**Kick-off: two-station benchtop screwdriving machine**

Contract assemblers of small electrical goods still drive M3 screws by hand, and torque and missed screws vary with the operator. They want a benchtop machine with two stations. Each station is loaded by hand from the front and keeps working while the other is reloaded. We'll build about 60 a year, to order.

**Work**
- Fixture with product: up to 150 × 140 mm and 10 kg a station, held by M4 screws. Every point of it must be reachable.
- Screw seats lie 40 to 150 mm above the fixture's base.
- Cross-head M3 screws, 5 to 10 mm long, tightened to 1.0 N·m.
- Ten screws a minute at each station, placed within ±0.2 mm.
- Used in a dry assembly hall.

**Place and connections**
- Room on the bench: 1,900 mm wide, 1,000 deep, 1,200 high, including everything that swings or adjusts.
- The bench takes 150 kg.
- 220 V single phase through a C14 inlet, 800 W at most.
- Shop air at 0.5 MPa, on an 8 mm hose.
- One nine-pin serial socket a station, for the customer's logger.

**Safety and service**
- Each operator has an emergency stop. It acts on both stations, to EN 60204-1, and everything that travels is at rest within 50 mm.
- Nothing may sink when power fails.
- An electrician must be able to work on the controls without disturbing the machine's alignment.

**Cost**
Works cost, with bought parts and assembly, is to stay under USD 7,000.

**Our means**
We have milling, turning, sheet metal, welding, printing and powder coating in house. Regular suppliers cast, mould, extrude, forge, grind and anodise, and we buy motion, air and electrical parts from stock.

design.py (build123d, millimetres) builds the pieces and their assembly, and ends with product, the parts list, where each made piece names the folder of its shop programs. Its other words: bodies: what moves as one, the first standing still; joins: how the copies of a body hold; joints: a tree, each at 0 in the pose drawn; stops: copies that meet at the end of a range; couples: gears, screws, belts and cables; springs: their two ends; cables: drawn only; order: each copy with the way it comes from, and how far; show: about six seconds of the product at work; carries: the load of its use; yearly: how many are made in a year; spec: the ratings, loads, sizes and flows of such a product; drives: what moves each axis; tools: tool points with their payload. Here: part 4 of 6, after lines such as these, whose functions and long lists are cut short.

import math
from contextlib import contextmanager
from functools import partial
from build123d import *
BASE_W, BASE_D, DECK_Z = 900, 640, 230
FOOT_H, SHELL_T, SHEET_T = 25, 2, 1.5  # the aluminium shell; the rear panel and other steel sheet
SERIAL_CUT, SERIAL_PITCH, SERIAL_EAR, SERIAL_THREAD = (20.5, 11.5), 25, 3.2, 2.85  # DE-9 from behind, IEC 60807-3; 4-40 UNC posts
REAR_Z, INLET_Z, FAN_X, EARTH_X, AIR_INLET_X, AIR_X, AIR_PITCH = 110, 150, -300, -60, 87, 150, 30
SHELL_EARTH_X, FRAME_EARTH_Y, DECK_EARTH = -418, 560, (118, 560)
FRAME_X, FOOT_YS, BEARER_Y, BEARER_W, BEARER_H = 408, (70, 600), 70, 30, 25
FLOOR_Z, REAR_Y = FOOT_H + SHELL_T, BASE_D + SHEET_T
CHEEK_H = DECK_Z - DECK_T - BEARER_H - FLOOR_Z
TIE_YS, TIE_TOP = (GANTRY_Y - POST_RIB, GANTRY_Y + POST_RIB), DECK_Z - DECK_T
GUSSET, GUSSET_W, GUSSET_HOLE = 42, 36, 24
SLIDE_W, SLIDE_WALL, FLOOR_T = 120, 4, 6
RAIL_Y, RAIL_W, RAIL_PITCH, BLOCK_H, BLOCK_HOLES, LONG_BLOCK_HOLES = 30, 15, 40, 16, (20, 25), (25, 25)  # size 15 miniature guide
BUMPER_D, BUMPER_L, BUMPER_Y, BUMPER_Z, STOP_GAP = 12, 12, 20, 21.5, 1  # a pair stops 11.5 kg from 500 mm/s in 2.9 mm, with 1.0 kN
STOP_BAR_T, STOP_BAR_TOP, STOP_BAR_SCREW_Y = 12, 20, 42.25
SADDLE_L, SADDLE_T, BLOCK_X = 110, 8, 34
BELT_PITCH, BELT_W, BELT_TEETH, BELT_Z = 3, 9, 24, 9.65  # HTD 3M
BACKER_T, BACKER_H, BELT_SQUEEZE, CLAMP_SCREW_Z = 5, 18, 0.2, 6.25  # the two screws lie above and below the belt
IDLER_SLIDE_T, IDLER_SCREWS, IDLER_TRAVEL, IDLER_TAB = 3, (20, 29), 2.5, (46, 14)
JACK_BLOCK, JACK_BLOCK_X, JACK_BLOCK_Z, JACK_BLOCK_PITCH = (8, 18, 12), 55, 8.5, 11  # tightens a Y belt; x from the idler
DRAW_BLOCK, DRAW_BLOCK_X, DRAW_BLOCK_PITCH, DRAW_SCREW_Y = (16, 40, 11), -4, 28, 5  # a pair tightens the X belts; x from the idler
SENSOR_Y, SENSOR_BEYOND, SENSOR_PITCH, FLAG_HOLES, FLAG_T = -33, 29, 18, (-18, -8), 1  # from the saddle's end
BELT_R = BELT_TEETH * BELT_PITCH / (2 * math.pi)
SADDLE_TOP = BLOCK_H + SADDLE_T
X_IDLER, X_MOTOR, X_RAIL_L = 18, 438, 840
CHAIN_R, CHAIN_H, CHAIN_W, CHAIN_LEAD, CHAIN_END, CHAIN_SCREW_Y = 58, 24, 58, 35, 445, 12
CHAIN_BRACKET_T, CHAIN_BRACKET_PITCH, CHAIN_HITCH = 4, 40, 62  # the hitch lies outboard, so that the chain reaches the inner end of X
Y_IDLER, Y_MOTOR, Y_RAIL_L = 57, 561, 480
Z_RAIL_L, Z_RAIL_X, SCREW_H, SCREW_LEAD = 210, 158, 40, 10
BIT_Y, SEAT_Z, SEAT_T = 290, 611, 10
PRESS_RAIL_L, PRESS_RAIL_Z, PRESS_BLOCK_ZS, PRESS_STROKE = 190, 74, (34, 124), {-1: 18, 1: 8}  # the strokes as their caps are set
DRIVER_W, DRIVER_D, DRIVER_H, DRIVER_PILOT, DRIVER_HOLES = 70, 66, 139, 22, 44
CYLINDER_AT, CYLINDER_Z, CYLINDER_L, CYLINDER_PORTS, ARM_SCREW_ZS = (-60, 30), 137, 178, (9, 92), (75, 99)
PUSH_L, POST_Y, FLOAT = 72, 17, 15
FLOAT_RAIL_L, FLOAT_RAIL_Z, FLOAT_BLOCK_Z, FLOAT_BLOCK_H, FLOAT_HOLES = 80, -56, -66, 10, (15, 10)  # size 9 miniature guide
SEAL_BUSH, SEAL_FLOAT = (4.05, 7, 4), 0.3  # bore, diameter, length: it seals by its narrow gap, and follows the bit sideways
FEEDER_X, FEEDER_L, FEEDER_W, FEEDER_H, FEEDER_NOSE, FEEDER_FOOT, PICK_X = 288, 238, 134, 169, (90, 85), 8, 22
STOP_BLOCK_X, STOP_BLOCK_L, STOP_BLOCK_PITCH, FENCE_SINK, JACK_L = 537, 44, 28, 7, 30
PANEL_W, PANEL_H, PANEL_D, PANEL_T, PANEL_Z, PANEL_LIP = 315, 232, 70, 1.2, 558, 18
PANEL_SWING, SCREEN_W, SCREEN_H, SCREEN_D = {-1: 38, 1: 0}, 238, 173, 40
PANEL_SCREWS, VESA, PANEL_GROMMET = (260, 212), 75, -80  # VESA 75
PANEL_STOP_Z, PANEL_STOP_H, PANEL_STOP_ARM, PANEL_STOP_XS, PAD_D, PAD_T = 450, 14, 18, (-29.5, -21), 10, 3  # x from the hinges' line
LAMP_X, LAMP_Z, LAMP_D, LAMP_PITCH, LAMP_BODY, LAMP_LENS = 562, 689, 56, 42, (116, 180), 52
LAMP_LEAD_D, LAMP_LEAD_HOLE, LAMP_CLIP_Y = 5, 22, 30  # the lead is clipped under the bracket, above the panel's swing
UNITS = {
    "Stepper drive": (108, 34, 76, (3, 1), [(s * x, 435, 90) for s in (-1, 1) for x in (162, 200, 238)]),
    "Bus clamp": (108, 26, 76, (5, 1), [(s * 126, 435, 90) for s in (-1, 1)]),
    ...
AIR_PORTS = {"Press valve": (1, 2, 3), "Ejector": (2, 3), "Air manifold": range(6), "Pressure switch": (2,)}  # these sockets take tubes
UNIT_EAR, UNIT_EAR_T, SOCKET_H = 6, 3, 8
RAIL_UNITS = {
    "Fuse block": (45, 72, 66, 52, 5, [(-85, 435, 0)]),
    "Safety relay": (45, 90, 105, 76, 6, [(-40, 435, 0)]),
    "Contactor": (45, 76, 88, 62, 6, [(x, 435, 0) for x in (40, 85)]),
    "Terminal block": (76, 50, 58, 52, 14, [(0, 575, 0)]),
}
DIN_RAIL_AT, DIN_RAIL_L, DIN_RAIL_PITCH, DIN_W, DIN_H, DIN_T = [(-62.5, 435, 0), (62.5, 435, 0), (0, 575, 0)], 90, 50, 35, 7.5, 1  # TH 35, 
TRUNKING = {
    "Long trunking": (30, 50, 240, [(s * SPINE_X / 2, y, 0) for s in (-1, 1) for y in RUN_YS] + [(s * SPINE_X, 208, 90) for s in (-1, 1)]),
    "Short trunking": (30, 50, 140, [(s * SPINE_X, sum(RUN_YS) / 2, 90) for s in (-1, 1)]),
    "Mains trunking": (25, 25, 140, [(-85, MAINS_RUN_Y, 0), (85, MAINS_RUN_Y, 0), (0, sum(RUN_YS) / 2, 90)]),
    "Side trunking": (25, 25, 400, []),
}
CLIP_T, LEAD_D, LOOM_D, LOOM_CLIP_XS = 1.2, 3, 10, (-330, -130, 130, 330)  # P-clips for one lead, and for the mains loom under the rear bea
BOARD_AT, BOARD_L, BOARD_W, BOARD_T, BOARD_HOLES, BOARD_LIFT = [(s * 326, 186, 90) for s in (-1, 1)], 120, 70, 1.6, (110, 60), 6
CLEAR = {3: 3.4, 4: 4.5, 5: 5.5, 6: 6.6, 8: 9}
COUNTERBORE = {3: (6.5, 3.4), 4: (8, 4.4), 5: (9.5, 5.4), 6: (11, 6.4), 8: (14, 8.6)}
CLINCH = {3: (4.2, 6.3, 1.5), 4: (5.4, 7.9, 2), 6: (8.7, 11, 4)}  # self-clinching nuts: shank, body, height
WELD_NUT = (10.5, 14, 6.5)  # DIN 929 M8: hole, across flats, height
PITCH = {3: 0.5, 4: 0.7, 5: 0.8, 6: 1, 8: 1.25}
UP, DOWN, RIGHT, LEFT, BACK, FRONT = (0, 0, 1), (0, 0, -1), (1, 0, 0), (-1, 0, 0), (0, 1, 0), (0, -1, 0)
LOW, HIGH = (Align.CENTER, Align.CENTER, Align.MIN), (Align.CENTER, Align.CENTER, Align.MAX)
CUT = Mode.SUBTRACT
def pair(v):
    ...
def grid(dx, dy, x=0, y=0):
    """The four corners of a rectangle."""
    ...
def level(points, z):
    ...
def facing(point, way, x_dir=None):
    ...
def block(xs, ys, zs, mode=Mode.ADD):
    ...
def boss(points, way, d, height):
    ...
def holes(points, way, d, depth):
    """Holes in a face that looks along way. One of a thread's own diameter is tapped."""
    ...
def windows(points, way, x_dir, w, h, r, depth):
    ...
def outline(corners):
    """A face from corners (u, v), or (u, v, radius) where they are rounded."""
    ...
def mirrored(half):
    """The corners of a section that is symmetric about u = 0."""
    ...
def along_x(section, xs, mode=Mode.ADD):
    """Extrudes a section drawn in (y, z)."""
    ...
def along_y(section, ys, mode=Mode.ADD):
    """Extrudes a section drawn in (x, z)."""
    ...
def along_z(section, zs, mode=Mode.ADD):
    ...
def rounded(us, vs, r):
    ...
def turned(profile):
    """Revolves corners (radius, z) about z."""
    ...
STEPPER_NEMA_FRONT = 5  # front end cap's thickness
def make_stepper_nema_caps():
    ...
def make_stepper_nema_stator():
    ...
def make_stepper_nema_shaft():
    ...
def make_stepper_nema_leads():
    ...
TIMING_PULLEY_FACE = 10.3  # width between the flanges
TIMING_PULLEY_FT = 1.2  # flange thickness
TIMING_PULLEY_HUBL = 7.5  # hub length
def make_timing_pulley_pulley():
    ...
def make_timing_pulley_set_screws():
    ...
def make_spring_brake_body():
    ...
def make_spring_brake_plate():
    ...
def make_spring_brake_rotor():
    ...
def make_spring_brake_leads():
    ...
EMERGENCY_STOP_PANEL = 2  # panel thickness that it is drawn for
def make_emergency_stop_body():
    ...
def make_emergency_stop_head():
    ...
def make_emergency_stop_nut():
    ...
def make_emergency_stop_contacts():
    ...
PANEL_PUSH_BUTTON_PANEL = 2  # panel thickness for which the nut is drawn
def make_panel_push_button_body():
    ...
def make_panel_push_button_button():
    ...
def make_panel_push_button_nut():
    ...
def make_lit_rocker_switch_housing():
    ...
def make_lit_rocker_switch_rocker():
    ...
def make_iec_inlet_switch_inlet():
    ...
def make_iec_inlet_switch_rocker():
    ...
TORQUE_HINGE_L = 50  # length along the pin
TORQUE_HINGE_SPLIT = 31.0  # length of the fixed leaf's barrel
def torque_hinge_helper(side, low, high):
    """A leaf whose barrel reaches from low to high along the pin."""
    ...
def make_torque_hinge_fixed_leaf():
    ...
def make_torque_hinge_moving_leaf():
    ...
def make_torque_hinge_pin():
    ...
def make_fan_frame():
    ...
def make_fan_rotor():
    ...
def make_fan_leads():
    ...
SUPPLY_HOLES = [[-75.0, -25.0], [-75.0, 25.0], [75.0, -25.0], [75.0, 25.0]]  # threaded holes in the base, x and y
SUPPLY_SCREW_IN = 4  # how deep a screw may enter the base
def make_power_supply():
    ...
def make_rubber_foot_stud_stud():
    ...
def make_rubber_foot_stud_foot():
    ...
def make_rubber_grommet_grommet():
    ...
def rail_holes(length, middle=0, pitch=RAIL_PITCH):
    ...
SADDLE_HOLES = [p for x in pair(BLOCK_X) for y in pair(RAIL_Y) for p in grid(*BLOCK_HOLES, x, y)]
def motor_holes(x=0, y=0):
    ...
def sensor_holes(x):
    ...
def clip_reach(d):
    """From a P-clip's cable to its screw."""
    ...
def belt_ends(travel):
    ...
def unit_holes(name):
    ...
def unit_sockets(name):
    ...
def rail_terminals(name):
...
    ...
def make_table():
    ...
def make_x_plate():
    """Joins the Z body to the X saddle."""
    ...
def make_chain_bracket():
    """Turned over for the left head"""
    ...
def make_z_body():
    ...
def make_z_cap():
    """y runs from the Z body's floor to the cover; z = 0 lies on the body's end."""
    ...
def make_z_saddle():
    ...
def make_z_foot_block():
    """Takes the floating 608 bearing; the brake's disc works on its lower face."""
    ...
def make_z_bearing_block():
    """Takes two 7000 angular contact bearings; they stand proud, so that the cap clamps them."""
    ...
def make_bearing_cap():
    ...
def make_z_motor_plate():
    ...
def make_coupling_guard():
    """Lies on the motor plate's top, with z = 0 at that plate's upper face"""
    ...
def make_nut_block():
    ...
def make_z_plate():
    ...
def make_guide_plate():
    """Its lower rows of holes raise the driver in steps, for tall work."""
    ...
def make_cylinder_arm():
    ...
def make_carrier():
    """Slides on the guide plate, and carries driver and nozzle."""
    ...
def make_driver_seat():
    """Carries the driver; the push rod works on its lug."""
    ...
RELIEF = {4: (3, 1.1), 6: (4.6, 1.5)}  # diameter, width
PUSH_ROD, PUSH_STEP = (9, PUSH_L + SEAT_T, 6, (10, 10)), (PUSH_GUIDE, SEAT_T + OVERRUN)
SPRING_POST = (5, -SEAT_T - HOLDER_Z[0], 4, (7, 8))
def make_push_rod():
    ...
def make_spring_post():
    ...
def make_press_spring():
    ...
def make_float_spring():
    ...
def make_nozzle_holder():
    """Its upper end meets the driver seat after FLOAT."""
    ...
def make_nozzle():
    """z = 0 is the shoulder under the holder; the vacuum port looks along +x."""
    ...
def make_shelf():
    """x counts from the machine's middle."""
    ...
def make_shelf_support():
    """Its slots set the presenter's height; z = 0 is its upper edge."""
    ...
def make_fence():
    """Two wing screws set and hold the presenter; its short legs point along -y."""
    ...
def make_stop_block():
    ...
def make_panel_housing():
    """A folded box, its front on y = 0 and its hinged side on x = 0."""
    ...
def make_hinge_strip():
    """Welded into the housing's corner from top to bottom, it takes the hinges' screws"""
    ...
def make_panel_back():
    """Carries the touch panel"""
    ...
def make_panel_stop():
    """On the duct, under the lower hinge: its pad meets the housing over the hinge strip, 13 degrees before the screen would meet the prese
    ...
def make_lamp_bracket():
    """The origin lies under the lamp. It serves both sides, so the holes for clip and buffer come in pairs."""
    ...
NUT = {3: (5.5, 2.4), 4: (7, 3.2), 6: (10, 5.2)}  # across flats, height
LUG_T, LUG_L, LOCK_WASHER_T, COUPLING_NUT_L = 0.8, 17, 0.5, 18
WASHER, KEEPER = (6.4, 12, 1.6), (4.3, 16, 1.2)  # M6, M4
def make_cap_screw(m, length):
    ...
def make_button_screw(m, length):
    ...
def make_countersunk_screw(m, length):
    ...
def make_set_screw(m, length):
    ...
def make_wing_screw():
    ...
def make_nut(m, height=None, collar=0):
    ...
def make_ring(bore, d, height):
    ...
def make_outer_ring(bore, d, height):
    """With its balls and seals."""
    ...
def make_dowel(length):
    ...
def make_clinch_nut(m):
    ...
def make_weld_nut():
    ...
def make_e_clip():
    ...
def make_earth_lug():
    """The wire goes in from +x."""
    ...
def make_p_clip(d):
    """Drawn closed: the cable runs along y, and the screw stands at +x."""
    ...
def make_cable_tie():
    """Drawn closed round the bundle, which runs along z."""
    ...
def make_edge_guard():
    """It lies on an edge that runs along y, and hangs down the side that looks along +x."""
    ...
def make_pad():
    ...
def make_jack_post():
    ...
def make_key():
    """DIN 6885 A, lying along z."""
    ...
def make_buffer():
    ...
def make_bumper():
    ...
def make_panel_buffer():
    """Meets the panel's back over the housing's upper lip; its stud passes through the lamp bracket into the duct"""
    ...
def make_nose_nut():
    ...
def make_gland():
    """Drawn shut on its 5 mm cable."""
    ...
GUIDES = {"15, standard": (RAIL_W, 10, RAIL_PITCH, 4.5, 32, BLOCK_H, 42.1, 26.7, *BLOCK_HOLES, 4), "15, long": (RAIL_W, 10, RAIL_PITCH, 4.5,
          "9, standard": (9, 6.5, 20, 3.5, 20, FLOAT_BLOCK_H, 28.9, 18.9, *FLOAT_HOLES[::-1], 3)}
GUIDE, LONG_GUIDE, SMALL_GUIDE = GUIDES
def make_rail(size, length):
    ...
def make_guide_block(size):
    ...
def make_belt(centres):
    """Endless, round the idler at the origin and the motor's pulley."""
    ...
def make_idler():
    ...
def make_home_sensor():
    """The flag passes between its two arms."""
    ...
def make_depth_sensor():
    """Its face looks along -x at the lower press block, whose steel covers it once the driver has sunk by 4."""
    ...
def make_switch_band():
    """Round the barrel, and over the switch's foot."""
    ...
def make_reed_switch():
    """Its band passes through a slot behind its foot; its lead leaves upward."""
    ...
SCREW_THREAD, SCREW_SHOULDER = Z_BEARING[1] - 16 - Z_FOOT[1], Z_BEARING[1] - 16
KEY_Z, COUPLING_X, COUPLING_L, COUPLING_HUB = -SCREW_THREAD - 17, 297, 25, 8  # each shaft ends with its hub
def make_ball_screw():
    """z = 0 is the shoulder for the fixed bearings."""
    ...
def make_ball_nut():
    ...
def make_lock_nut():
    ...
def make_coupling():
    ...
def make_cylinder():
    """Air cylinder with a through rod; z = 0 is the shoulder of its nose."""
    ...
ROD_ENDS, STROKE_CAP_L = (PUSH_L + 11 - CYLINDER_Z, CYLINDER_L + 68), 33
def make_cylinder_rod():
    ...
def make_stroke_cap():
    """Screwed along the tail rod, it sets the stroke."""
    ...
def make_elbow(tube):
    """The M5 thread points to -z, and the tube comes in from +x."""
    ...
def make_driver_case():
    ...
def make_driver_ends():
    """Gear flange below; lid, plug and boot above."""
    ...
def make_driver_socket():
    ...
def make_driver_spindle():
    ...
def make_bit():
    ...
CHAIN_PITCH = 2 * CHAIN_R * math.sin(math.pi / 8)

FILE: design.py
def chain_links(pivots, half, barred):
    """Side plates from pivot to pivot in (x, z), out to half; the links in barred have their two cross bars."""
    for k, (a, b) in enumerate(zip(pivots, pivots[1:])):
        middle, angle = ((a[0] + b[0]) / 2, (a[1] + b[1]) / 2), math.degrees(math.atan2(b[1] - a[1], b[0] - a[0]))
        with BuildSketch() as plate:
            with Locations(Location(middle, angle)):
                SlotCenterToCenter(math.dist(a, b), CHAIN_H - 0.6 - 0.4 * (k % 2))
        for s in (-1, 1):
            along_y(plate.sketch, (s * (half - 3), s * (half - 0.7 * (k % 2))))
        if k in barred:
            with BuildSketch() as bars:
                with Locations(Location(middle, angle)):
                    with GridLocations(1, CHAIN_H - 3.4, 1, 2):
                        Rectangle(0.6 * CHAIN_PITCH, 2)
            along_y(bars.sketch, pair(half - 2))


def chain_end(xs, z, half, screw_x):
    """An end bracket; its strain relief grips the lines between two bars."""
    clamp = (screw_x + 10, screw_x + 18)
    block(xs, pair(half - 1), (z, z + 2))
    block(clamp, pair(half - 1), (z, z + CHAIN_H - 4))
    block(clamp, pair(half - 3), [z + CHAIN_H / 2 + dz for dz in pair(4)], CUT)
    for s in (-1, 1):
        block(xs, (s * (half - 2.5), s * (half - 1)), (z, z + CHAIN_H / 2))
    holes([(screw_x, y, z + 2) for y in pair(CHAIN_SCREW_Y)], UP, CLEAR[4], 2)

def make_chain_run():
    """The part of the cable chain that lies on the beam, from its fixed end toward the middle."""
    half = CHAIN_W / 2 - 3.5
    with BuildPart() as run:
        chain_links([(18 + k * CHAIN_PITCH, CHAIN_H / 2) for k in range(7)], half, range(1, 6))
        chain_end((0, 36), 0, half, 10)
    return run.part


def make_chain_loop():
    """The part that travels with the head, about the middle of its bend."""
    bend = [(CHAIN_R * math.cos(k * math.pi / 4), CHAIN_R * math.sin(k * math.pi / 4)) for k in (2, 1, 0, -1, -2)]
    hitch = -CHAIN_LEAD - CHAIN_HITCH
    pivots = [(-2 * CHAIN_PITCH, CHAIN_R), (-CHAIN_PITCH, CHAIN_R), *bend, *[(-k * CHAIN_PITCH, -CHAIN_R) for k in (1, 2, 3)]]
    with BuildPart() as loop:
        chain_links(pivots, CHAIN_W / 2, range(1, 5))
        chain_end((hitch - 10, hitch + 26), CHAIN_R - CHAIN_H / 2, CHAIN_W / 2, hitch)
    return loop.part


def make_right_hinge_fixed_leaf():
    return torque_hinge_helper(1, -TORQUE_HINGE_L / 2, TORQUE_HINGE_SPLIT - TORQUE_HINGE_L / 2)


def make_right_hinge_moving_leaf():
    return torque_hinge_helper(-1, TORQUE_HINGE_SPLIT - TORQUE_HINGE_L / 2 + 0.2, TORQUE_HINGE_L / 2)


def make_gusset():
    """The corner lies on the origin, the legs along -x and -z."""
    with BuildPart() as gusset:
        along_y(outline([(0, 0), (-GUSSET, 0), (-GUSSET, -6), (-6, -GUSSET), (0, -GUSSET)]), pair(GUSSET_W / 2))
        block((-GUSSET, -5), pair(GUSSET_W / 2 - 4), (-GUSSET, -5), CUT)
        holes([(-GUSSET_HOLE, 0, 0)], UP, CLEAR[6], 5)
        holes([(0, 0, -GUSSET_HOLE)], RIGHT, CLEAR[6], 5)
    return gusset.part


# ================================================================ Bought presenter, panel, lamp and electrics
# The presenter's nose lies on x = 0 and its feet on z = 0.
FEEDER_LID, FEEDER_SWITCH, FEEDER_WELL = (119, 184), (213, -45), 9
FEEDER_SCREWS = [(206, 162), (104, 162), (228, 128), (229, 46), (41, 78), (9, 51), (31, 20)]
FEEDER_SIDE_SCREW, FEEDER_NOSE_HOLES, FEEDER_PINS = (107, 77), ((-40, 34), (0, 22), (40, 34)), ((-52, 20), (52, 20))  # x, z on one side; y, z on the ends


def make_presenter_housing():
    (step, nose), w = FEEDER_NOSE, FEEDER_W / 2
    with BuildPart() as housing:
        along_y(outline([(0, FEEDER_FOOT, 3), (FEEDER_L, FEEDER_FOOT, 3), (FEEDER_L, FEEDER_H, 4), (step, FEEDER_H, 4), (step, nose, 4), (0, nose, 7)]), pair(w))
        chamfer([e for f in housing.faces().filter_by(Plane.XZ) for e in f.edges()], 1.5)
        block(FEEDER_LID, pair(w), (FEEDER_H - 2, FEEDER_H), CUT)
        windows([(sum(FEEDER_LID) / 2, 0, FEEDER_H)], UP, RIGHT, 55, 118, 4, 70)  # hopper
        windows([(22, 0, nose), (68, 0, nose)], UP, RIGHT, 38, 86, 4, FEEDER_WELL)
        block((30, step + 8), pair(14), (nose - FEEDER_WELL, nose + 16), CUT)
        windows([(0, 0, nose - 30)], LEFT, BACK, 26, 36, 3, 2)
        holes([(0, y, z) for y, z in FEEDER_NOSE_HOLES], LEFT, 7, 3)
        holes([(FEEDER_SIDE_SCREW[0], -w, FEEDER_SIDE_SCREW[1])], FRONT, 5, 1.5)
        for x, way in ((0, LEFT), (FEEDER_L, RIGHT)):
            boss([(x, y, z) for y, z in FEEDER_PINS], way, 5, 10)
        windows([(*FEEDER_SWITCH, FEEDER_H)], UP, RIGHT, 15, 21, 1, 3)
        dimples = [(116 + 10 * i + 5 * (j % 2), 46 + 8.8 * j) for j in range(12) for i in range(9 - j % 2)]
        for y, way in ((-w, FRONT), (w, BACK)):
            holes([(x, y, z) for x, z in dimples], way, 4, 0.6)
            holes([(x, y, z) for x, z in FEEDER_SCREWS], way, 5, 1.5)
    return housing.part


def make_presenter_lid():
    with BuildPart() as lid:
        block(FEEDER_LID, pair(FEEDER_W / 2 - 1), (FEEDER_H - 2, FEEDER_H))
    return lid.part


def make_presenter_separator():
    """Rail, press plate and the notched disc that offers one screw at PICK_X."""
    step, nose = FEEDER_NOSE
    floor = nose - FEEDER_WELL
    with BuildPart() as separator:
        along_z(rounded((4, 40), pair(42), 3), (floor, nose - 3))
        boss([(PICK_X + 2, 14, nose - 3)], UP, 32, 2.5)
        block((38, step + 8), pair(6), (floor, nose - 1))
        block((38, step + 8), pair(1.6), (nose - 6, nose), CUT)
        along_z(rounded((52, 84), (-38, -5), 3), (floor, nose + 2))
        along_z(rounded((56, 84), (8, 36), 3), (floor, nose + 5))
        block((58, 80), (-12, 12), (nose + 1, nose + 4))
        boss([(62, -28, nose + 2), (76, -28, nose + 2), (70, 24, nose + 5), (10, -34, nose - 3), (34, -34, nose - 3), (10, 36, nose - 3)], UP, 7, 4)
        holes([(PICK_X, 0, nose)], UP, 3.4, 8)
    return separator.part


def make_presenter_fittings():
    """Base, switch, sensor, socket, knob and the case's screws."""
    w = FEEDER_W / 2
    with BuildPart() as fittings:
        along_z(rounded((5, FEEDER_L - 20), pair(w - 6), 6), (0, FEEDER_FOOT))
        along_z(rounded([FEEDER_SWITCH[0] + x for x in pair(7.5)], [FEEDER_SWITCH[1] + y for y in pair(10.5)], 1), (FEEDER_H - 3, FEEDER_H + 3))
        block((5, 17), (-26, -12), (FEEDER_NOSE[1] - 3, FEEDER_NOSE[1] + 3))
        boss([(FEEDER_L, 30, 40), (FEEDER_L, -30, 40)], RIGHT, 14, 14)
        boss([(FEEDER_SIDE_SCREW[0], 1.5 - w, FEEDER_SIDE_SCREW[1])], FRONT, 5, 1.5)
        for s, way in ((-1, FRONT), (1, BACK)):
            boss([(x, s * (w - 1.5), z) for x, z in FEEDER_SCREWS], way, 5, 1.5)
    return fittings.part


def make_touch_panel():
    """Its glass lies on y = 0 and looks along -y."""
    with BuildPart() as panel:
        along_y(rounded(pair(SCREEN_W / 2), pair(SCREEN_H / 2), 6), (0, 6))
        along_y(rounded(pair(SCREEN_W / 2 - 6), pair(SCREEN_H / 2 - 6), 4), (6, SCREEN_D))
        block(pair(DISPLAY[0] / 2 + 1.2), (0, 0.5), pair(DISPLAY[1] / 2 + 1.2), CUT)  # room round the glass
        holes([(x, SCREEN_D, z) for x, z in grid(VESA, VESA)], BACK, 4, 10)
        boss([(PANEL_GROMMET, SCREEN_D, 0)], BACK, 14, SOCKET_H)
    return panel.part


DISPLAY = (198, 112)  # 9 inch, 800 x 480


def make_display():
    with BuildPart() as display:
        block(pair(DISPLAY[0] / 2), (0, 0.5), pair(DISPLAY[1] / 2))
    return display.part


def make_lamp_body():
    """Flange, folding joint, stem and body, with the rings and the cap that hold the lenses."""
    r, (low, high) = LAMP_D / 2, LAMP_BODY
    top = high + 3 * LAMP_LENS
    with BuildPart() as lamp:
        turned([(0, 0), (38, 0), (38, 7, 2), (22, 7, 4), (15, 20), (15, 55), (12, 55), (12, low - 10), (r - 4, low), (r, low, 2), (r, high), (r - 8, high),
                *[p for k in (1, 2) for p in ((r - 8, high + k * LAMP_LENS - 2), (r, high + k * LAMP_LENS - 2), (r, high + k * LAMP_LENS), (r - 8, high + k * LAMP_LENS))],
                (r - 8, top - 2), (r, top - 2), (r, top + 8, 4), (0, top + 8)])
        boss([(-19, 0, 58)], RIGHT, 40, 38)
        for x, way in ((-19, LEFT), (19, RIGHT)):
            holes([(x, 0, 58)], way, 12, 3)
        holes(level(grid(LAMP_PITCH, LAMP_PITCH), 7), UP, CLEAR[4], 7)
        for way in (Vector(-1, -1, 0).normalized(), Vector(1, 1, 0).normalized()):  # the buzzer's slots
            windows([way * r + (0, 0, high - z) for z in (18, 24, 30)], way, UP, 3, 9, 1.5, 3)
    return lamp.part


def make_lens():
    return make_ring(LAMP_D - 16, LAMP_D, LAMP_LENS - 2)


def make_serial_socket():
    """DE-9 with two clinch nuts; its flange's front lies on z = 0."""
    with BuildPart() as socket:
        along_z(rounded(pair(15.4), pair(6.25), 1), (-1, 0))
        along_z(outline(mirrored([(7, -3.95, 2.5), (8.4, 3.95, 2.5)])), (0, 6))
        along_z(rounded(pair(9.65), pair(5.35), 3), (-5, -1))
        block(pair(6.5), pair(2.2), (-10, -5))  # the solder cups
        boss([(x, 0, -1) for x in pair(SERIAL_PITCH / 2)], DOWN, 5.4, 3)
        holes([(x, 0, 0) for x in pair(SERIAL_PITCH / 2)], UP, SERIAL_THREAD, 4)
        holes([(2.77 * (k - 2), 1.4, 6) for k in range(5)] + [(2.77 * (k - 1.5), -1.4, 6) for k in range(4)], UP, 1.1, 4)
    return socket.part


def make_unit(name):
    """A cased unit with two ears. On top stand push-in ports, and sockets whose keys all differ, so that a plug fits only its own."""
    length, width, height, *_ = UNITS[name]
    with BuildPart() as unit:
        along_z(rounded(pair(length / 2), pair(width / 2), 1.5), (0, height))
        block(pair(length / 2 + 2 * UNIT_EAR), pair(min(width / 2 - 2, 12)), (0, UNIT_EAR_T))
        holes(level(unit_holes(name), UNIT_EAR_T), UP, CLEAR[4], UNIT_EAR_T)
        for k, (x, y, z) in enumerate(unit_sockets(name)):
            if k in AIR_PORTS.get(name, ()):
                boss([(x, y, height)], UP, 12, SOCKET_H)
            else:
                key, side = x + 1.8 * (k % 5 - 2), (-1) ** (k // 5)
                block((x - 5.5, x + 5.5), (y - 6, y + 6), (height, z))
                block([key + dx for dx in pair(0.6 + 0.3 * (k // 10))], (y + 5 * side, y + 6 * side), (height + 2, z), CUT)
        if height > 70:  # cooling slots
            for k in range(-3, 4):
                block((k * length / 9 - 2, k * length / 9 + 2), (-width / 2, 3 - width / 2), (10, height - 10), CUT)
    return unit.part


def make_din_rail():
    w, web = DIN_W / 2, DIN_W / 2 - 4
    with BuildPart() as rail:
        along_x(outline(mirrored([(web, 0), (web, DIN_H - DIN_T), (w, DIN_H - DIN_T), (w, DIN_H), (web - DIN_T, DIN_H), (web - DIN_T, DIN_T)])), pair(DIN_RAIL_L / 2))
        holes([(x, 0, DIN_T) for x in pair(DIN_RAIL_PITCH / 2)], UP, CLEAR[4], DIN_T)
    return rail.part


def make_rail_unit(name):
    """It snaps on a DIN rail that runs along x, and has a row of sunk screw terminals on each shoulder."""
    width, length, height, shoulder, *_ = RAIL_UNITS[name]
    w, edge, under = length / 2, DIN_W / 2 + 0.1, DIN_H - DIN_T - 0.1
    catch = [(edge, DIN_H), (edge, under), (edge - 0.7, under), (edge + 0.3, under - 2), (edge + 1.5, under - 2), (edge + 1.5, DIN_H)]
    with BuildPart() as unit:
        along_x(outline(mirrored([*catch, (w, DIN_H), (w, shoulder, 1), (w - 15, shoulder), (w - 15, height, 2)])), pair(width / 2 - 0.1))
        holes(rail_terminals(name), UP, 3.4, 2)
        holes([(x, y - math.copysign(6, y), z) for x, y, z in rail_terminals(name)], UP, 3.8, 6)  # for the screwdriver
    return unit.part


def make_trunking(name):
    """An open channel along x with slotted walls."""
    width, height, length, _ = TRUNKING[name]
    w, count = width / 2, length // 20
    with BuildPart() as trunking:
        along_x(outline(mirrored([(w, 0), (w, height), (w - 1.2, height), (w - 1.2, 1.5)])), pair(length / 2))
        with Locations(*[(20 * (k - (count - 1) / 2), 0, height) for k in range(count)]):
            Box(8, width, height - 8, align=HIGH, mode=CUT)
    return trunking.part


def make_air_unit():
    """Filter regulator with gauge; its bracket lies on y = 0, the air leaves along -x."""
    with BuildPart() as unit:
        block(pair(22), (0, 8), (37, 53))
        block(pair(20), (0, 45), (-18, 37))
        boss([(0, 25, -18)], DOWN, 34, 62)
        boss([(0, 25, 37)], UP, 28, 40)
        boss([(0, 45, 10)], BACK, 40, 18)
        boss([(20, 32, 0)], RIGHT, 14, 16)
        boss([(-20, 32, 0)], LEFT, 14, 10)
        holes([(x, 0, 45) for x in pair(AIR_PITCH / 2)], FRONT, 4, 8)
    return unit.part


# ================================================================ The pieces
# Cut edges that a hand meets are broken 0.2 to 0.5 before the coat, by chamfer mill or tumbler.
# What neither takes is dressed by hand: the folded shell and the panel housings after welding, the legend plates, and the sawn ends of extrusions.
PIECES, SHAPES = {}, {}
ALU, ALU_SHEET, EXTRUDED, SHEET, STEEL = "aluminium 6061-T6", "aluminium 5052-H32", "aluminium 6063-T6", "steel DC01", "mild steel S235"
GREY, CREAM, ANODISED = "#b9b8b8 paint", "#cfcdc0 paint", "anodised aluminium"


def made(name, maker, material=ALU, finish=ANODISED, **more):
    SHAPES[name], PIECES[name] = maker, {"folder": name.lower().replace(" ", "_"), "material": material, "finish": finish, **more}


def bought(name, maker, title, finish=None, grams=None, material=None, **more):
    given = {"finish": finish, "grams": grams, "material": material, **more}
    SHAPES[name], PIECES[name] = maker, {"bought": title, **{k: v for k, v in given.items() if v}}


def thread(male, d, start, end, pitch=None):
    return {"male": male, "d": d, "pitch": pitch or PITCH[d], "from": list(start), "to": list(end)}


def tapped(d, points, way, depth, pitch=None):
    return [thread(False, d, p, Vector(p) - Vector(way) * depth, pitch) for p in points]


made("Base pan", make_base_pan, ALU_SHEET, GREY)
made("Rear panel", make_rear_panel, "galvanised steel DX51D", "zinc steel")  # unpainted, for its earth stud
made("Console", make_console, ALU_SHEET, GREY)
made("Side right", make_side_right, ALU_SHEET, GREY)
made("Side left", make_side_left, ALU_SHEET, GREY)
made("Frame cheek", make_frame_cheek, STEEL, "zinc steel")
made("Bearer", make_bearer, finish="aluminium")
made("Gantry bearer", make_gantry_bearer, finish="aluminium")
made("Deck", make_deck, finish="#b0afb2 paint")
made("Electrical plate", make_electrical_plate, "aluminium 5052-H32", "aluminium")
made("Runner", make_runner, "acetal (POM)", "white plastic")
made("Interface board", make_interface_board, "FR4", "green plastic")
made("Legend plate", make_legend_plate, "stainless steel 304", "stainless steel")
for name, maker in {"Post": make_post, "Duct right": make_duct_right, "Duct left": make_duct_left, "Beam": make_beam, "X cover": make_x_cover, "Z cover": make_z_cover,
                    "Y bed": make_y_bed, "Y cover": make_y_cover, "Z body": make_z_body}.items():
    made(name, maker, EXTRUDED)
for name, maker in {"Beam end": make_beam_end, "X saddle": make_x_saddle, "Y saddle": make_y_saddle, "Z saddle": make_z_saddle, "Belt jaw": make_belt_jaw,
                    "Belt backer": make_belt_backer, "Y cap": make_y_cap, "Table": make_table, "X plate": make_x_plate, "Z cap": make_z_cap,
                    "Z bearing block": make_z_bearing_block, "Z motor plate": make_z_motor_plate, "Nut block": make_nut_block, "Z plate": make_z_plate,
                    "Guide plate": make_guide_plate, "Cylinder arm": make_cylinder_arm, "Carrier": make_carrier, "Driver seat": make_driver_seat,
                    "Nozzle holder": make_nozzle_holder, "Shelf": make_shelf, "Shelf support": make_shelf_support, "Fence": make_fence, "Stop block": make_stop_block,
                    "Stop bar": make_stop_bar, "Jack block": make_jack_block, "Draw block": make_draw_block, "Panel stop": make_panel_stop}.items():
    made(name, maker)
made("Motor hatch", make_motor_hatch, ALU_SHEET, GREY)
made("Idler slide", make_idler_slide, STEEL, "blackened steel")
made("X idler slide", make_x_idler_slide, STEEL, "blackened steel")
made("Idler pin", make_idler_pin, "stainless steel 303", "stainless steel")
made("Home flag", make_home_flag, "stainless steel 304", "stainless steel")
made("Chain bracket", make_chain_bracket, STEEL, "zinc steel")
made("Z foot block", make_z_foot_block, "steel C45", "blackened steel")
made("Bearing cap", make_bearing_cap, STEEL, "blackened steel")
made("Coupling guard", make_coupling_guard, SHEET, "zinc steel")
made("Push rod", make_push_rod, "stainless steel 303", "stainless steel", threads=[thread(True, 6, (0, 0, z + s * RELIEF[6][1]), (0, 0, z + s * end)) for z, s, end in zip((0, PUSH_ROD[1]), (-1, 1), PUSH_ROD[3])])
made("Spring post", make_spring_post, "stainless steel 303", "stainless steel", threads=[thread(True, 4, (0, 0, z + s * RELIEF[4][1]), (0, 0, z + s * end)) for z, s, end in zip((0, SPRING_POST[1]), (-1, 1), SPRING_POST[3])])
PIECES["Driver seat"]["threads"] = tapped(4, [(0, POST_Y, 0)], UP, SEAT_T)
made("Press spring", make_press_spring, "spring steel", "bright steel")
made("Float spring", make_float_spring, "spring steel", "bright steel")
made("Nozzle", make_nozzle, "stainless steel 303", "stainless steel")
made("Panel housing", make_panel_housing, SHEET, CREAM)
made("Hinge strip", make_hinge_strip, STEEL, CREAM)
made("Panel back", make_panel_back, SHEET, CREAM)
made("Lamp bracket", make_lamp_bracket, STEEL, "zinc steel")

MOTOR = "NEMA stepper motor 23, 56 x 56, D shaft 8 with a flat 18 long, 1.2 N m, 2.8 A"
bought("Motor caps", make_stepper_nema_caps, MOTOR, "aluminium", 106, "die-cast aluminium")
bought("Motor stator", make_stepper_nema_stator, MOTOR, "black paint", 585, "laminated steel")
bought("Motor shaft", make_stepper_nema_shaft, MOTOR, "ground steel", 9, "stainless steel 303")
bought("Motor leads", make_stepper_nema_leads, MOTOR, "red plastic", 0.36, "copper wire in pvc")
PULLEY, SET_Z = "timing pulley HTD 3M, 24 teeth, 9 mm belt, bore 8", TIMING_PULLEY_HUBL / 2
bought("Pulley", make_timing_pulley_pulley, PULLEY, "aluminium", 14.3, "aluminium 6061", threads=[thread(False, 4, (4, 0, SET_Z), (8, 0, SET_Z)), thread(False, 4, (0, 4, SET_Z), (0, 8, SET_Z))])
bought("Pulley screws", make_timing_pulley_set_screws, PULLEY, "black steel", 0.48, "steel 45H", threads=[thread(True, 4, (4, 0, SET_Z), (7, 0, SET_Z)), thread(True, 4, (0, 3.5, SET_Z), (0, 6.5, SET_Z))])
bought("Idler", make_idler, "timing idler pulley HTD 3M, 24 teeth, 9 mm belt, bore 13", "aluminium", 7, "aluminium 6061")
for axis, centres in (("X", X_MOTOR - X_IDLER), ("Y", Y_MOTOR - Y_IDLER)):
    length = 2 * centres + BELT_TEETH * BELT_PITCH
    bought(f"{axis} belt", partial(make_belt, centres), f"timing belt round-tooth 3 mm, 9 wide, endless, {length} long, {length // BELT_PITCH} teeth", "black rubber", round(length * 0.02), "rubber", flexible=True)
for axis, size, length in (("X", GUIDE, X_RAIL_L), ("Y", GUIDE, Y_RAIL_L), ("Z", LONG_GUIDE, Z_RAIL_L), ("Press", GUIDE, PRESS_RAIL_L), ("Float", SMALL_GUIDE, FLOAT_RAIL_L)):
    title, (*_, h, _, _, along, across, deep) = f"profile rail and carriage miniature {size}, {length} long", GUIDES[size]
    bought(f"{axis} rail", partial(make_rail, size, length), title, "ground steel", round(length * (0.38 if size == SMALL_GUIDE else 1.06)), "bearing steel")
    bought(f"{axis} block", partial(make_guide_block, size), title, "ground steel", {GUIDE: 59, LONG_GUIDE: 92, SMALL_GUIDE: 16}[size], "bearing steel", threads=tapped(3, level(grid(along, across), h), UP, deep))
for name, title, bore, middle, d, width in (("Idler bearing", "BEARING 695", 5, 7.6, 13, 4), ("Foot bearing", "BEARING 608", 8, 12.5, 22, 7),
                                            ("Thrust bearing", "angular contact ball bearing 7000, 10 x 26 x 8", 10, 15, 26, 8)):
    material = None if title.startswith("BEARING") else "bearing steel"
    bought(f"{name} inner", partial(make_ring, bore, middle, width), title, "ground steel", material=material)
    bought(f"{name} outer", partial(make_outer_ring, middle + 0.1, d, width), title, "ground steel", material=material)
BALL_SCREW = f"ball screw and nut 12 x {SCREW_LEAD}, thread {SCREW_THREAD} long"
bought("Ball screw", make_ball_screw, BALL_SCREW, "bright steel", 225, "bearing steel", threads=[thread(True, 10, (0, 0, 15), (0, 0, 26), 1)])
bought("Ball nut", make_ball_nut, BALL_SCREW, "grey steel", 137, "bearing steel")
bought("Lock nut", make_lock_nut, "self-locking bearing nut M10 x 1", "black steel", material="steel", threads=tapped(10, [(0, 0, 8)], UP, 8, 1))
bought("Coupling", make_coupling, "flexible beam coupling 20 x 25, bores 8, 2 N m", "aluminium", material="aluminium 7075", threads=tapped(4, [(0, 10, z) for z in (4.5, COUPLING_L - 4.5)], BACK, 6))
bought("Key", make_key, "parallel key DIN 6885 A 2 x 2 x 8", "bright steel", material="steel C45")
BRAKE = "spring-applied brake 1 N m, 24 V, bore 8, 56 x 29"
bought("Brake body", make_spring_brake_body, BRAKE, "zinc steel", 254, "mild steel S235")
bought("Brake plate", make_spring_brake_plate, BRAKE, "nitrided grey steel", 51, "mild steel S235")
bought("Brake rotor", make_spring_brake_rotor, BRAKE, "black linings", 25, "steel hub, aluminium disc with linings")
bought("Brake leads", make_spring_brake_leads, BRAKE, "red silicone", 0.2, "copper wire in silicone")
bought("Home sensor", make_home_sensor, "slotted optical sensor 24 V, 5 mm slot, NPN", "black plastic", 4, "PBT")
bought("Buffer", make_buffer, "polyurethane bumper 12 x 8, 90 Shore A, with stud M4 x 5", "black rubber", 2.5, "TPU", threads=[thread(True, 4, (0, 0, 0), (0, 0, -5))])
bought("Bumper", make_bumper, "polyurethane bumper 12 x 12, 90 Shore A, with stud M4 x 5", "black rubber", 3, "TPU", threads=[thread(True, 4, (0, 0, 0), (0, 0, -5))])
bought("Panel buffer", make_panel_buffer, "polyurethane bumper 15 x 25, 90 Shore A, with stud M4 x 10", "black rubber", 8, "TPU", threads=[thread(True, 4, (0, 0, 0), (0, 0, -10))])
bought("Depth sensor", make_depth_sensor, "inductive proximity switch 12 x 12 x 28, 24 V, 4 mm range, side face, NPN", "black plastic", 12, "PBT")
bought("Reed switch", make_reed_switch, "cylinder reed switch 24 V with lamp, band-mounted", "black plastic", 6, "PBT")
bought("Switch band", make_switch_band, "stainless clamp band for a cylinder of bore 16, 5 wide", "stainless steel", material="stainless steel 304", flexible=True)
CYLINDER = "air cylinder with adjustable stroke, bore 16, through rod, magnetic piston, 10 bar"
bought("Cylinder", make_cylinder, CYLINDER, "stainless steel", 130, "stainless steel", threads=[thread(True, 16, (0, 0, 0), (0, 0, -17), 1.5),
       *tapped(5, [(-9.2, 0, CYLINDER_PORTS[0])], LEFT, 5), *tapped(5, [(0, -9.2, CYLINDER_PORTS[1])], FRONT, 5)])
bought("Cylinder rod", make_cylinder_rod, CYLINDER, "chrome", 65, "stainless steel", threads=[thread(True, 6, (0, 0, ROD_ENDS[0]), (0, 0, ROD_ENDS[0] + 16)), thread(True, 6, (0, 0, CYLINDER_L + 5), (0, 0, ROD_ENDS[1]))])
bought("Stroke cap", make_stroke_cap, CYLINDER, "nickel", 55, "steel", threads=tapped(6, [(0, 0, STROKE_CAP_L)], UP, STROKE_CAP_L))
bought("Nose nut", make_nose_nut, "cylinder mounting nut M16 x 1.5, 22 across, 5 thick", "zinc steel", material="steel", threads=tapped(16, [(0, 0, 5)], UP, 5, 1.5))
bought("Coupling nut", partial(make_nut, 6, COUPLING_NUT_L), "hexagon coupling nut DIN 6334 M6 x 18", "zinc steel", material="steel", threads=tapped(6, [(0, 0, COUPLING_NUT_L)], UP, COUPLING_NUT_L))
bought("Washer M6", partial(make_ring, *WASHER), "ISO7089 M6")
for tube in (6, 8):
    bought(f"Elbow {tube}", partial(make_elbow, tube), f"one-touch L fitting for {tube} mm tube, M5 stud, 10 bar", "light grey plastic", tube, "PBT and nickel-plated brass", threads=[thread(True, 5, (0, 0, 0), (0, 0, -4))])
DRIVER = "servo screwdriver with brushless motor, planetary gear, encoder and PH1 bit, 48 V 150 W, 1.2 N m rated, 2.5 N m peak, 1000 rpm"
bought("Driver case", make_driver_case, DRIVER, "#0b4f7c paint", 800, "aluminium")
bought("Driver ends", make_driver_ends, DRIVER, "black paint", 190, "aluminium", threads=tapped(4, level(grid(DRIVER_HOLES, DRIVER_HOLES), 0), DOWN, 9))
bought("Driver socket", make_driver_socket, DRIVER, "nickel", 20, "brass")
bought("Driver spindle", make_driver_spindle, DRIVER, "bright steel", 55, "steel")
bought("Bit", make_bit, DRIVER, "bright steel", 10, "tool steel")
bought("Nozzle seal", partial(make_ring, *SEAL_BUSH), "dry-running plain bush 4 x 7 x 4, bronze-filled PTFE", "brown plastic", material="PTFE")
CHAIN = f"cable chain {CHAIN_H} x {CHAIN_W}, bend radius {CHAIN_R}, with end brackets and strain relief"
bought("Chain run", make_chain_run, CHAIN, "black plastic", 80, "PA6")
bought("Chain loop", make_chain_loop, CHAIN, "black plastic", 90, "PA6")
bought("Gusset", make_gusset, "die-cast corner bracket 42 x 42 x 36", "aluminium", material="aluminium")
PRESENTER = "rotary screw presenter for M3, 24 V 12 W, 238 x 134 x 169"
bought("Presenter", make_presenter_housing, PRESENTER, "#d6d3cc paint", 2500, "painted steel and plastic")
bought("Presenter lid", make_presenter_lid, PRESENTER, "#2a2026 plastic", 20, "acrylic")
bought("Presenter separator", make_presenter_separator, PRESENTER, "stainless steel", 300, "stainless steel")
bought("Presenter fittings", make_presenter_fittings, PRESENTER, "black plastic", 380, "steel and rubber")
TOUCH = f"touch panel 9 inch, {SCREEN_W} x {SCREEN_H} x {SCREEN_D}, 24 V 12 W, VESA 75"
bought("Touch panel", make_touch_panel, TOUCH, "#1b2326 plastic", 950, "ABS", threads=tapped(4, [(x, SCREEN_D, z) for x, z in grid(VESA, VESA)], BACK, 10))
bought("Display", make_display, TOUCH, "#38444c plastic", 27, "glass")
LAMP = "three-colour LED tower light with buzzer and folding foot, 24 V 4 W"
bought("Lamp body", make_lamp_body, LAMP, "white plastic", 260, "ABS")
for colour, finish in (("Green", "#22d77a plastic"), ("Amber", "#d06a12 plastic"), ("Red", "#a81c26 plastic")):
    bought(f"{colour} lens", make_lens, LAMP, finish, 30, "PC")
for hand, fixed, moving in (("Left", make_torque_hinge_fixed_leaf, make_torque_hinge_moving_leaf), ("Right", make_right_hinge_fixed_leaf, make_right_hinge_moving_leaf)):
    title = f"torque hinge 50 x 50, {hand.lower()}, 2 N m, for M5"
    bought(f"{hand} hinge fixed leaf", fixed, title, "grey steel", 60, "zinc")
    bought(f"{hand} hinge moving leaf", moving, title, "grey steel", 49, "zinc")
    bought(f"{hand} hinge pin", make_torque_hinge_pin, title, "stainless steel", 11, "stainless steel")
STOP = "emergency stop button 22 mm, 30 mm head, twist release, 2 NC"
bought("Stop body", make_emergency_stop_body, STOP, "black plastic", 14, threads=[thread(True, 22, (0, 0, -13), (0, 0, -0.5), 1.5)])
bought("Stop head", make_emergency_stop_head, STOP, "red plastic", 9)
bought("Stop nut", make_emergency_stop_nut, STOP, "grey plastic", 4, threads=tapped(22, [(0, 0, -EMERGENCY_STOP_PANEL)], UP, 6, 1.5))
bought("Stop contacts", make_emergency_stop_contacts, STOP, "grey plastic", 28)
BUTTON = "panel push button 22 mm, momentary, flush, 5 A"
bought("Button body", make_panel_push_button_body, BUTTON, "stainless steel", 29, threads=[thread(True, 22, (0, 0, 0), (0, 0, -16), 1)])
bought("Button", make_panel_push_button_button, BUTTON, "stainless steel", 4.8)
bought("Button nut", make_panel_push_button_nut, BUTTON, "nickel", 5, threads=tapped(22, [(0, 0, -PANEL_PUSH_BUTTON_PANEL)], UP, 3, 1))
ROCKER = "lit rocker switch 31 x 25, cut-out 28.5 x 22, 2-pole, 16 A, 230 V"
bought("Rocker housing", make_lit_rocker_switch_housing, ROCKER, "black plastic", 11.2)
bought("Rocker", make_lit_rocker_switch_rocker, ROCKER, "red plastic", 3.8)
INLET = "IEC appliance inlet with switch and fuse, C14, 10 A, fuse T 6.3 A, screwed"
bought("Inlet", make_iec_inlet_switch_inlet, INLET, "black plastic", 28)
bought("Inlet rocker", make_iec_inlet_switch_rocker, INLET, "red plastic", 1.5)
FAN = "axial fan 80 x 80 x 25, 24 V, 64 m3/h"
bought("Fan frame", make_fan_frame, FAN, "black plastic", 43.5)
bought("Fan rotor", make_fan_rotor, FAN, "dark grey plastic", 30)
bought("Fan leads", make_fan_leads, FAN, "red and black plastic", 0.18)
bought("Serial socket", make_serial_socket, "D-sub 9 panel socket with 4-40 clinch nuts", "nickel", 9, "steel and PBT", threads=tapped(SERIAL_THREAD, [(x, 0, 0) for x in pair(SERIAL_PITCH / 2)], UP, 4, 0.635))
bought("Jack post", make_jack_post, "D-sub jack post 4-40 UNC x 5", "nickel", material="brass", threads=[thread(True, SERIAL_THREAD, (0, 0, 0), (0, 0, -5), 0.635)])
for name, rating in (("Drive supply", "48 V 350 W, 7.3 A"), ("Logic supply", "24 V 350 W, 14.6 A")):
    bought(name, make_power_supply, f"enclosed power supply {rating}, 215 x 115 x 30", "aluminium", 760, "aluminium", threads=tapped(4, level(SUPPLY_HOLES, 0), DOWN, SUPPLY_SCREW_IN))
for name, title, finish, grams in (
        ("Stepper drive", "microstepping drive 20 to 80 V, 4.2 A, with ready output", "black paint", 270),
        ("Bus clamp", "shunt regulator 48 V with soft start and four outputs, clamps at 54 V, 50 W", "black paint", 200),
        ("Driver controller", "servo screwdriver controller 48 V 150 W", "dark grey paint", 650),
        ("Motion controller", "three-axis motion controller 24 V 5 W, 24 inputs, 12 outputs, with quick-stop input", "light grey plastic", 380),
        ("Plug strip", "interface terminal module with keyed plug-in sockets, 60 V 8 A", "green plastic", 120),
        ("Head junction", "sensor and motor junction box with keyed plug-in sockets, 60 V 4 A", "grey plastic", 90),
        ("Press valve", "5/2 solenoid valve 24 V 2.5 W with spring return, exhaust throttles and 6 mm push-in ports", "aluminium", 90),
        ("Ejector", "vacuum ejector with valve, filter and vacuum switch, 24 V 1.5 W", "white plastic", 110),
        ("Pressure switch", "air pressure switch 24 V, 1 to 10 bar, two outputs, 6 mm push-in port", "light grey plastic", 45),
        ("Air manifold", "air manifold with one 8 mm and five 6 mm push-in ports", "aluminium", 80)):
    bought(name, partial(make_unit, name), title, finish, grams)
for name, title, finish, grams in (
        ("Safety relay", "two-channel safety relay 24 V for DIN rail, with monitored reset, feedback loop, two instant contacts and two delayed by 0.3 s", "yellow plastic", 290),
        ("Contactor", "contactor for DIN rail, 24 V coil, 4 main poles 60 V DC 20 A, 1 mirror contact", "light grey plastic", 280),
        ("Fuse block", "24 V distribution block for DIN rail, 15 A, with 3.15 A fuses on its ways", "grey plastic", 90),
        ("Terminal block", "covered mains terminal block for DIN rail, L, N and PE, 230 V 15 A, its rear row a keyed plug", "grey plastic", 130)):
    bought(name, partial(make_rail_unit, name), title, finish, grams, "PA6")

bought("DIN rail", make_din_rail, f"DIN rail TH 35 x 7.5, {DIN_RAIL_L} long", "zinc steel", material="steel")
for name, (width, height, length, _) in TRUNKING.items():
    bought(name, partial(make_trunking, name), f"self-adhesive slotted wiring duct {width} x {height}, {length} long", "grey plastic", material="PVC")
for d in (LEAD_D, LAMP_LEAD_D, LOOM_D):
    bought(f"P-clip {d}", partial(make_p_clip, d), f"nylon P-clip {d} mm, 10 wide, M4, black", "black plastic", material="PA6", flexible=True)
bought("Cable tie", make_cable_tie, "cable tie 2.5 x 100, nylon, 80 N", "black plastic", material="PA6", flexible=True)
bought("Edge guard", make_edge_guard, f"self-adhesive rubber edge guard, {CHAIN_W} long", "black rubber", material="rubber")
bought("Pad", make_pad, f"FOOT {PAD_D}x{PAD_T}", "black rubber")
bought("Air unit", make_air_unit, "air filter regulator with gauge and bracket, 10 bar, 8 mm push-in ports", "light grey paint", 300, "aluminium", threads=tapped(4, [(x, 0, 45) for x in pair(AIR_PITCH / 2)], FRONT, 8))
FOOT = "rubber foot with stud 40 x 25, M8 x 23, 72 kg"
bought("Foot stud", make_rubber_foot_stud_stud, FOOT, "zinc steel", 25, "steel", threads=[thread(True, 8, (0, 0, 0), (0, 0, 23))])
bought("Foot", make_rubber_foot_stud_foot, FOOT, "black rubber", 29, "rubber")
bought("Grommet", make_rubber_grommet_grommet, "rubber grommet for a 16 mm hole, 16 x 12, 1.5 mm panel", "black rubber", 1.4, "rubber", flexible=True)
bought("Keeper washer", partial(make_ring, *KEEPER), "penny washer M4, 16 x 1.2", "zinc steel", material="steel")
bought("Board spacer", partial(make_ring, 3.2, 6, BOARD_LIFT), "spacer sleeve 3.2 x 6 x 6", "white plastic", material="PA6")
bought("Panel spacer", partial(make_ring, 4.3, 8, PANEL_D - SCREEN_D), "aluminium spacer 4.3 x 8 x 30", "aluminium", material="aluminium")
bought("Earth lug", make_earth_lug, "crimped ring lug M4 for 1.5 mm2 earth wire", "tin", material="copper")
bought("Gland", make_gland, "GLAND M12", "black plastic")
bought("Lock washer", partial(make_ring, 4.3, 8, LOCK_WASHER_T), "serrated lock washer DIN 6798 A 4.3", "zinc steel", material="spring steel")
bought("Dowel", partial(make_dowel, 12), "ISO2338 6x12")
bought("Long dowel", partial(make_dowel, 20), "ISO2338 6x20")
bought("Clip", make_e_clip, "DIN6799 4")
for m in NUT:
    bought(f"Nut M{m}", partial(make_nut, m), f"ISO4032 M{m}")
for m in (4, 6):
    bought(f"Lock nut M{m}", partial(make_nut, m, None, 1.8), f"ISO10511 M{m}")
for m in CLINCH:
    bought(f"Clinch nut M{m}", partial(make_clinch_nut, m), f"CLINCH M{m}")
bought("Wing screw", make_wing_screw, f"wing screw M4 x {JACK_L}, DIN 316, zinc steel", "zinc steel", 5, "steel 4.6", threads=[thread(True, 4, (0, 0, 0), (0, 0, -JACK_L))])
bought("Weld nut", make_weld_nut, "hexagon weld nut DIN 929 M8", "zinc steel", material="cold-heading steel C10C", threads=tapped(8, [(0, 0, WELD_NUT[2])], UP, WELD_NUT[2] + 0.8))
CAP, PAN, SUNK, SET = ("Cap screw", "ISO4762", make_cap_screw), ("Button screw", "ISO7380", make_button_screw), ("Countersunk screw", "ISO10642", make_countersunk_screw), ("Set screw", "ISO4026", make_set_screw)

# ================================================================ Where they go, in the order of assembly
# Screws and studs on the slides, the heads and the motors go in with medium threadlocker.
PLACES, BODIES, JOINS, JOINTS, COUPLES, DRIVES, STOPS, SPRINGS, TOOLS, CARRIES = {}, {"frame": []}, [], [], [], [], [], [], [], []
STEPS = [[]]
WORLD, SIDES, OUT_OF_BASE = Location(), {-1: "left", 1: "right"}, (0, 0, 300)


def aim(frame, way):
    return [round(v, 5) for v in (frame * Pos(*way)).position - frame.position]


def copy(piece, place, body="frame"):
    PLACES.setdefault(piece, []).append(place)
    name = f"{piece}-{len(PLACES[piece])}"
    BODIES.setdefault(body, []).append(name)
    return name


def put(names, way=None, travel=150, **more):
    STEPS[-1].append({"put": list(names), **({"from": list(way), "travel": travel} if way else {}), **more})
    return names


def reached_by(*moves, travel=None):
    """The last step starts in a narrow place: these moves lead on from there to the outside."""
    step = STEPS[-1][-1]
    usual = step.pop("travel")
    step["path"] = [[v * (travel or usual) for v in step.pop("from")], *map(list, moves)]


def fit(piece, place, way=UP, body="frame", travel=150):
    """One copy, which comes from way in its own frame."""
    return put([copy(piece, place, body)], aim(place, way) if way else None, travel)[0]


def fit_unit(pieces, place, way=UP, body="frame", travel=150):
    """The parts of one bought unit; a part that moves is given as (piece, body)."""
    names = [copy(p, place, body) if isinstance(p, str) else copy(p[0], place, p[1]) for p in pieces]
    return put(names, aim(place, way) if way else None, travel)


def fit_each(piece, frame, points, way, body="frame", travel=40, come=None):
    """Copies that stand along way at points of a frame."""
    return put([copy(piece, frame * facing(p, way), body) for p in points], aim(frame, come or way), travel)


def screws(kind, m, length, frame, points, way, body="frame", sink=0):
    """Their heads look along way; points lie on the face, and sink is the counterbore's depth."""
    piece = f"{kind[0]} M{m}x{length}"
    bought(piece, partial(kind[2], m, length), f"{kind[1]} M{m}x{length}")
    return fit_each(piece, frame, [tuple(Vector(p) - Vector(way) * sink) for p in points], way, body, length + sink + 10)


def sunk_caps(m, length, frame, points, way, body="frame"):
    return screws(CAP, m, length, frame, points, way, body, COUNTERBORE[m][1])


@contextmanager
def aside(group, way, travel=250, **more):
    """What is fitted within is built on the bench, and then comes from way."""
    STEPS.append([])
    yield
    steps = STEPS.pop()
    STEPS[-1].append({"group": group, "steps": steps})
    put([f"@{group}"], way, travel, **more)


def join(kind, first, *others):
    JOINS.extend([first, other, kind] for other in others)


def joint(name, kind, on, place, axis, **more):
    JOINTS.append({"name": name, "type": kind, "on": on, "moves": name, "at": list(place.position), "axis": aim(place, axis), **more})


def fit_guides(axis, size, frame, rail_x, length, ys, blocks, body, way=RIGHT):
    """Rails are screwed down, and their blocks, given as (x, body), run on from the end."""
    _, h, pitch, sink, *_ = GUIDES[size]
    put([copy(f"{axis} rail", frame * Pos(rail_x, y), body) for y in ys], aim(frame, UP))
    screws(CAP, 3, 8 if size == SMALL_GUIDE else 10, frame, [(x, y, h) for x in rail_holes(length, rail_x, pitch) for y in ys], UP, body, sink)
    for x, moving in blocks:
        put([copy(f"{axis} block", frame * Pos(x, y), moving) for y in ys], aim(frame, way), length + 150)


def fit_bearing(name, place, inner, outer, way=UP):
    return fit_unit([(f"{name} inner", inner), (f"{name} outer", outer)], place, way, travel=40)


def fit_sensor(frame, ends, body):
    x = ends[1] + SENSOR_BEYOND
    fit("Home sensor", frame * Pos(x, SENSOR_Y), UP, body)
    screws(CAP, 3, 8, frame, level(sensor_holes(x), 3.5), UP, body)


def fit_stop_bar(frame, x, ways):
    """Its bumpers look along ways."""
    place = frame * Pos(x, 0)
    with aside(f"stop bar {len(PLACES.get('Stop bar', ())) + 1}", aim(frame, UP)):
        fit("Stop bar", place, None)
        for way in ways:
            fit_each("Bumper", place, [(way[0] * STOP_BAR_T / 2, y, BUMPER_Z) for y in pair(BUMPER_Y)], way)
    screws(CAP, 4, 25, place, level(stop_bar_holes([0]), STOP_BAR_TOP), UP)


def fit_clip(d, place, length, body="frame", *way_out):
    fit(f"P-clip {d}", place, UP, body, 30)
    if way_out:
        reached_by(*way_out)
    screws(PAN, 4, length, place, [(clip_reach(d), 0, 2 * CLIP_T)], UP, body)
    if way_out:
        reached_by(*way_out)


def fit_flag(saddle, end, body):
    fit("Home flag", saddle * Pos(end, SENSOR_Y, SADDLE_TOP), UP, body)
    screws(PAN, 3, 6, saddle, [(end + x, SENSOR_Y, SADDLE_TOP + FLAG_T) for x in FLAG_HOLES], UP, body)


MOTOR_PARTS = ["Motor caps", "Motor stator", "Motor leads"]
HALF_TOOTH = Rot(0, 0, 180 / BELT_TEETH)
BELT_FORCE = 1.2 / BELT_R * 1000  # N at the motor's holding torque


def motor_place(axis, frame):
    """The leads look along the beam on X, and between the two gantry bearers on Y."""
    return frame * (Pos(X_MOTOR, 0, -FLOOR_T) * Rot(0, 0, -90) if axis == "X" else Pos(Y_MOTOR, 0, -FLOOR_T) * Rot(0, 0, 180))


def fit_belt_drive(axis, name, frame, idler_x, travel, pose):
    """Motor, idler, belt, saddle and sensor of an X or Y slide."""
    rotor, wheel = f"{name} motor", f"{name} idler"
    motor, idler, saddle = motor_place(axis, frame), frame * Pos(idler_x, 0), frame * Pos(pose, 0)
    with aside(f"{name} motor with pulley", aim(frame, DOWN)):
        caps = [copy(piece, motor) for piece in MOTOR_PARTS] + [copy("Motor shaft", motor * HALF_TOOTH, rotor)]
        put(caps)
        hub = BELT_Z + FLOOR_T - TIMING_PULLEY_HUBL - TIMING_PULLEY_FT - TIMING_PULLEY_FACE / 2
        pulley = fit_unit(["Pulley", "Pulley screws"], motor * Pos(0, 0, hub) * HALF_TOOTH, UP, rotor)[0]
    screws(CAP, 5, 10, motor, level(motor_holes(), -STEPPER_NEMA_FRONT), DOWN)
    with aside(f"{name} idler on its slide", aim(frame, UP)):
        slide = fit("X idler slide" if axis == "X" else "Idler slide", idler, None)
        pin = fit("Idler pin", idler)
        join("press", slide, pin)
        with aside(f"{name} idler with bearings", aim(frame, UP)):
            idle = fit("Idler", idler * Pos(0, 0, BELT_Z) * HALF_TOOTH, None, wheel)
            for z, way in ((BELT_Z - IDLER_BEARING[2], DOWN), (BELT_Z, UP)):
                join("press", idle, fit_bearing("Idler bearing", idler * Pos(0, 0, z), "frame", wheel, way)[1])
        join("snap", pin, fit("Clip", idler * Pos(0, 0, IDLER_CLIP_Z + 0.05), LEFT, travel=30))
    if axis == "X":
        screws(CAP, 4, 20, idler, level(DRAW_BLOCK_HOLES, -FLOOR_T - DRAW_BLOCK[2]), DOWN)
    else:
        screws(PAN, 4, 8, idler, [(x, 0, IDLER_SLIDE_T) for x in IDLER_SCREWS], UP)
        with aside(f"{name} jack", aim(frame, UP)):
            fit("Jack block", idler * Pos(JACK_BLOCK_X, 0), None)
            screws(SET, 4, 16, idler, [(IDLER_TAB[0] + 16, 0, JACK_BLOCK_Z)], RIGHT)
        screws(PAN, 3, 16, idler, level(JACK_BLOCK_HOLES, JACK_BLOCK[2]), UP)
    low, high = [(0, BACKER_FACE + BACKER_T, z) for z in CLAMP_ZS]
    with aside(f"{name} belt clamp", aim(frame, UP)):  # open at the top, to take the belt
        jaw = fit("Belt jaw", saddle, None, name)
        fit("Belt backer", saddle, BACK, name)
        screws(CAP, 3, 12, saddle, [low], BACK, name)
    belt = put([copy(f"{axis} belt", idler * Pos(0, 0, BELT_Z))], in_place="wound")[0]
    screws(CAP, 3, 12, saddle, [high], BACK, name)  # the belt is still slack, and the clamp is lifted out on it for the driver
    reached_by(aim(frame, (0, 0, 100)), travel=13)
    fit_sensor(frame, belt_ends(travel), "frame")
    with aside(f"{name} saddle", aim(frame, UP)):
        body = fit(f"{axis} saddle", saddle, None, name)
        fit_flag(saddle, SADDLE_L / 2, name)
    screws(CAP, 3, 10, saddle, level(JAW_HOLES, SADDLE_TOP), UP, name)
    sunk_caps(3, 8, saddle, level(SADDLE_HOLES, SADDLE_TOP), UP, name)
    joint(name, "slide", "frame", saddle * Pos(0, 0, BLOCK_H), RIGHT, range=[travel[0] - pose, travel[1] - pose])
    joint(rotor, "hinge", "frame", motor, UP)
    joint(wheel, "hinge", "frame", idler * Pos(0, 0, BELT_Z), UP)
    COUPLES.append({"follows": rotor, "drive": name, "ratio": -360 / (BELT_TEETH * BELT_PITCH), "between": [pulley, jaw], "belt": belt})  # the jaw grips one straight run
    COUPLES.append({"follows": wheel, "drive": rotor, "between": [idle, pulley], "belt": belt})
    DRIVES.append({"joint": name, "by": [caps[0], caps[-1]], "rated": round(BELT_FORCE / 2), "peak": 81, "speed": 500})  # the peak is the belt's working pull
    return body


def fit_nutted(kind, m, length, frame, points, way, grip):
    """Screws through grip of material, with a nut behind."""
    screws(kind, m, length, frame, points, way)
    fit_each(f"Nut M{m}", frame, [tuple(Vector(p) - Vector(way) * grip) for p in points], tuple(-Vector(way)), travel=15)


REAR = facing((0, REAR_Y, INLET_Z), BACK, LEFT)
# Earth points, each with a serrated washer: rear panel, shell and deck (where it cuts through the paint), and the frame, whose bare bearers and their screws bond the posts
EARTH_STUD, SHELL_STUD = facing((EARTH_X, BASE_D, REAR_Z), FRONT, RIGHT), facing((SHELL_EARTH_X, BASE_D - SHELL_T, REAR_Z), FRONT, RIGHT)
FRAME_EARTH = facing((FRAME_X, FRAME_EARTH_Y, FLOOR_Z + CHEEK_H), UP, LEFT)
EARTH_LUGS = [EARTH_STUD * Pos(0, 0, LOCK_WASHER_T + NUT[4][1] + k * LUG_T) * Rot(0, 0, 90 * k) for k in (0, 1)]
SHELL_LUG, FRAME_LUG = SHELL_STUD * Pos(0, 0, LOCK_WASHER_T + NUT[4][1]), FRAME_EARTH * Pos(0, 0, LOCK_WASHER_T)
DECK_LUG = facing((*DECK_EARTH, TIE_TOP - LOCK_WASHER_T), DOWN, LEFT)
FAN_PLACE = facing((FAN_X, BASE_D, REAR_Z), FRONT, UP)
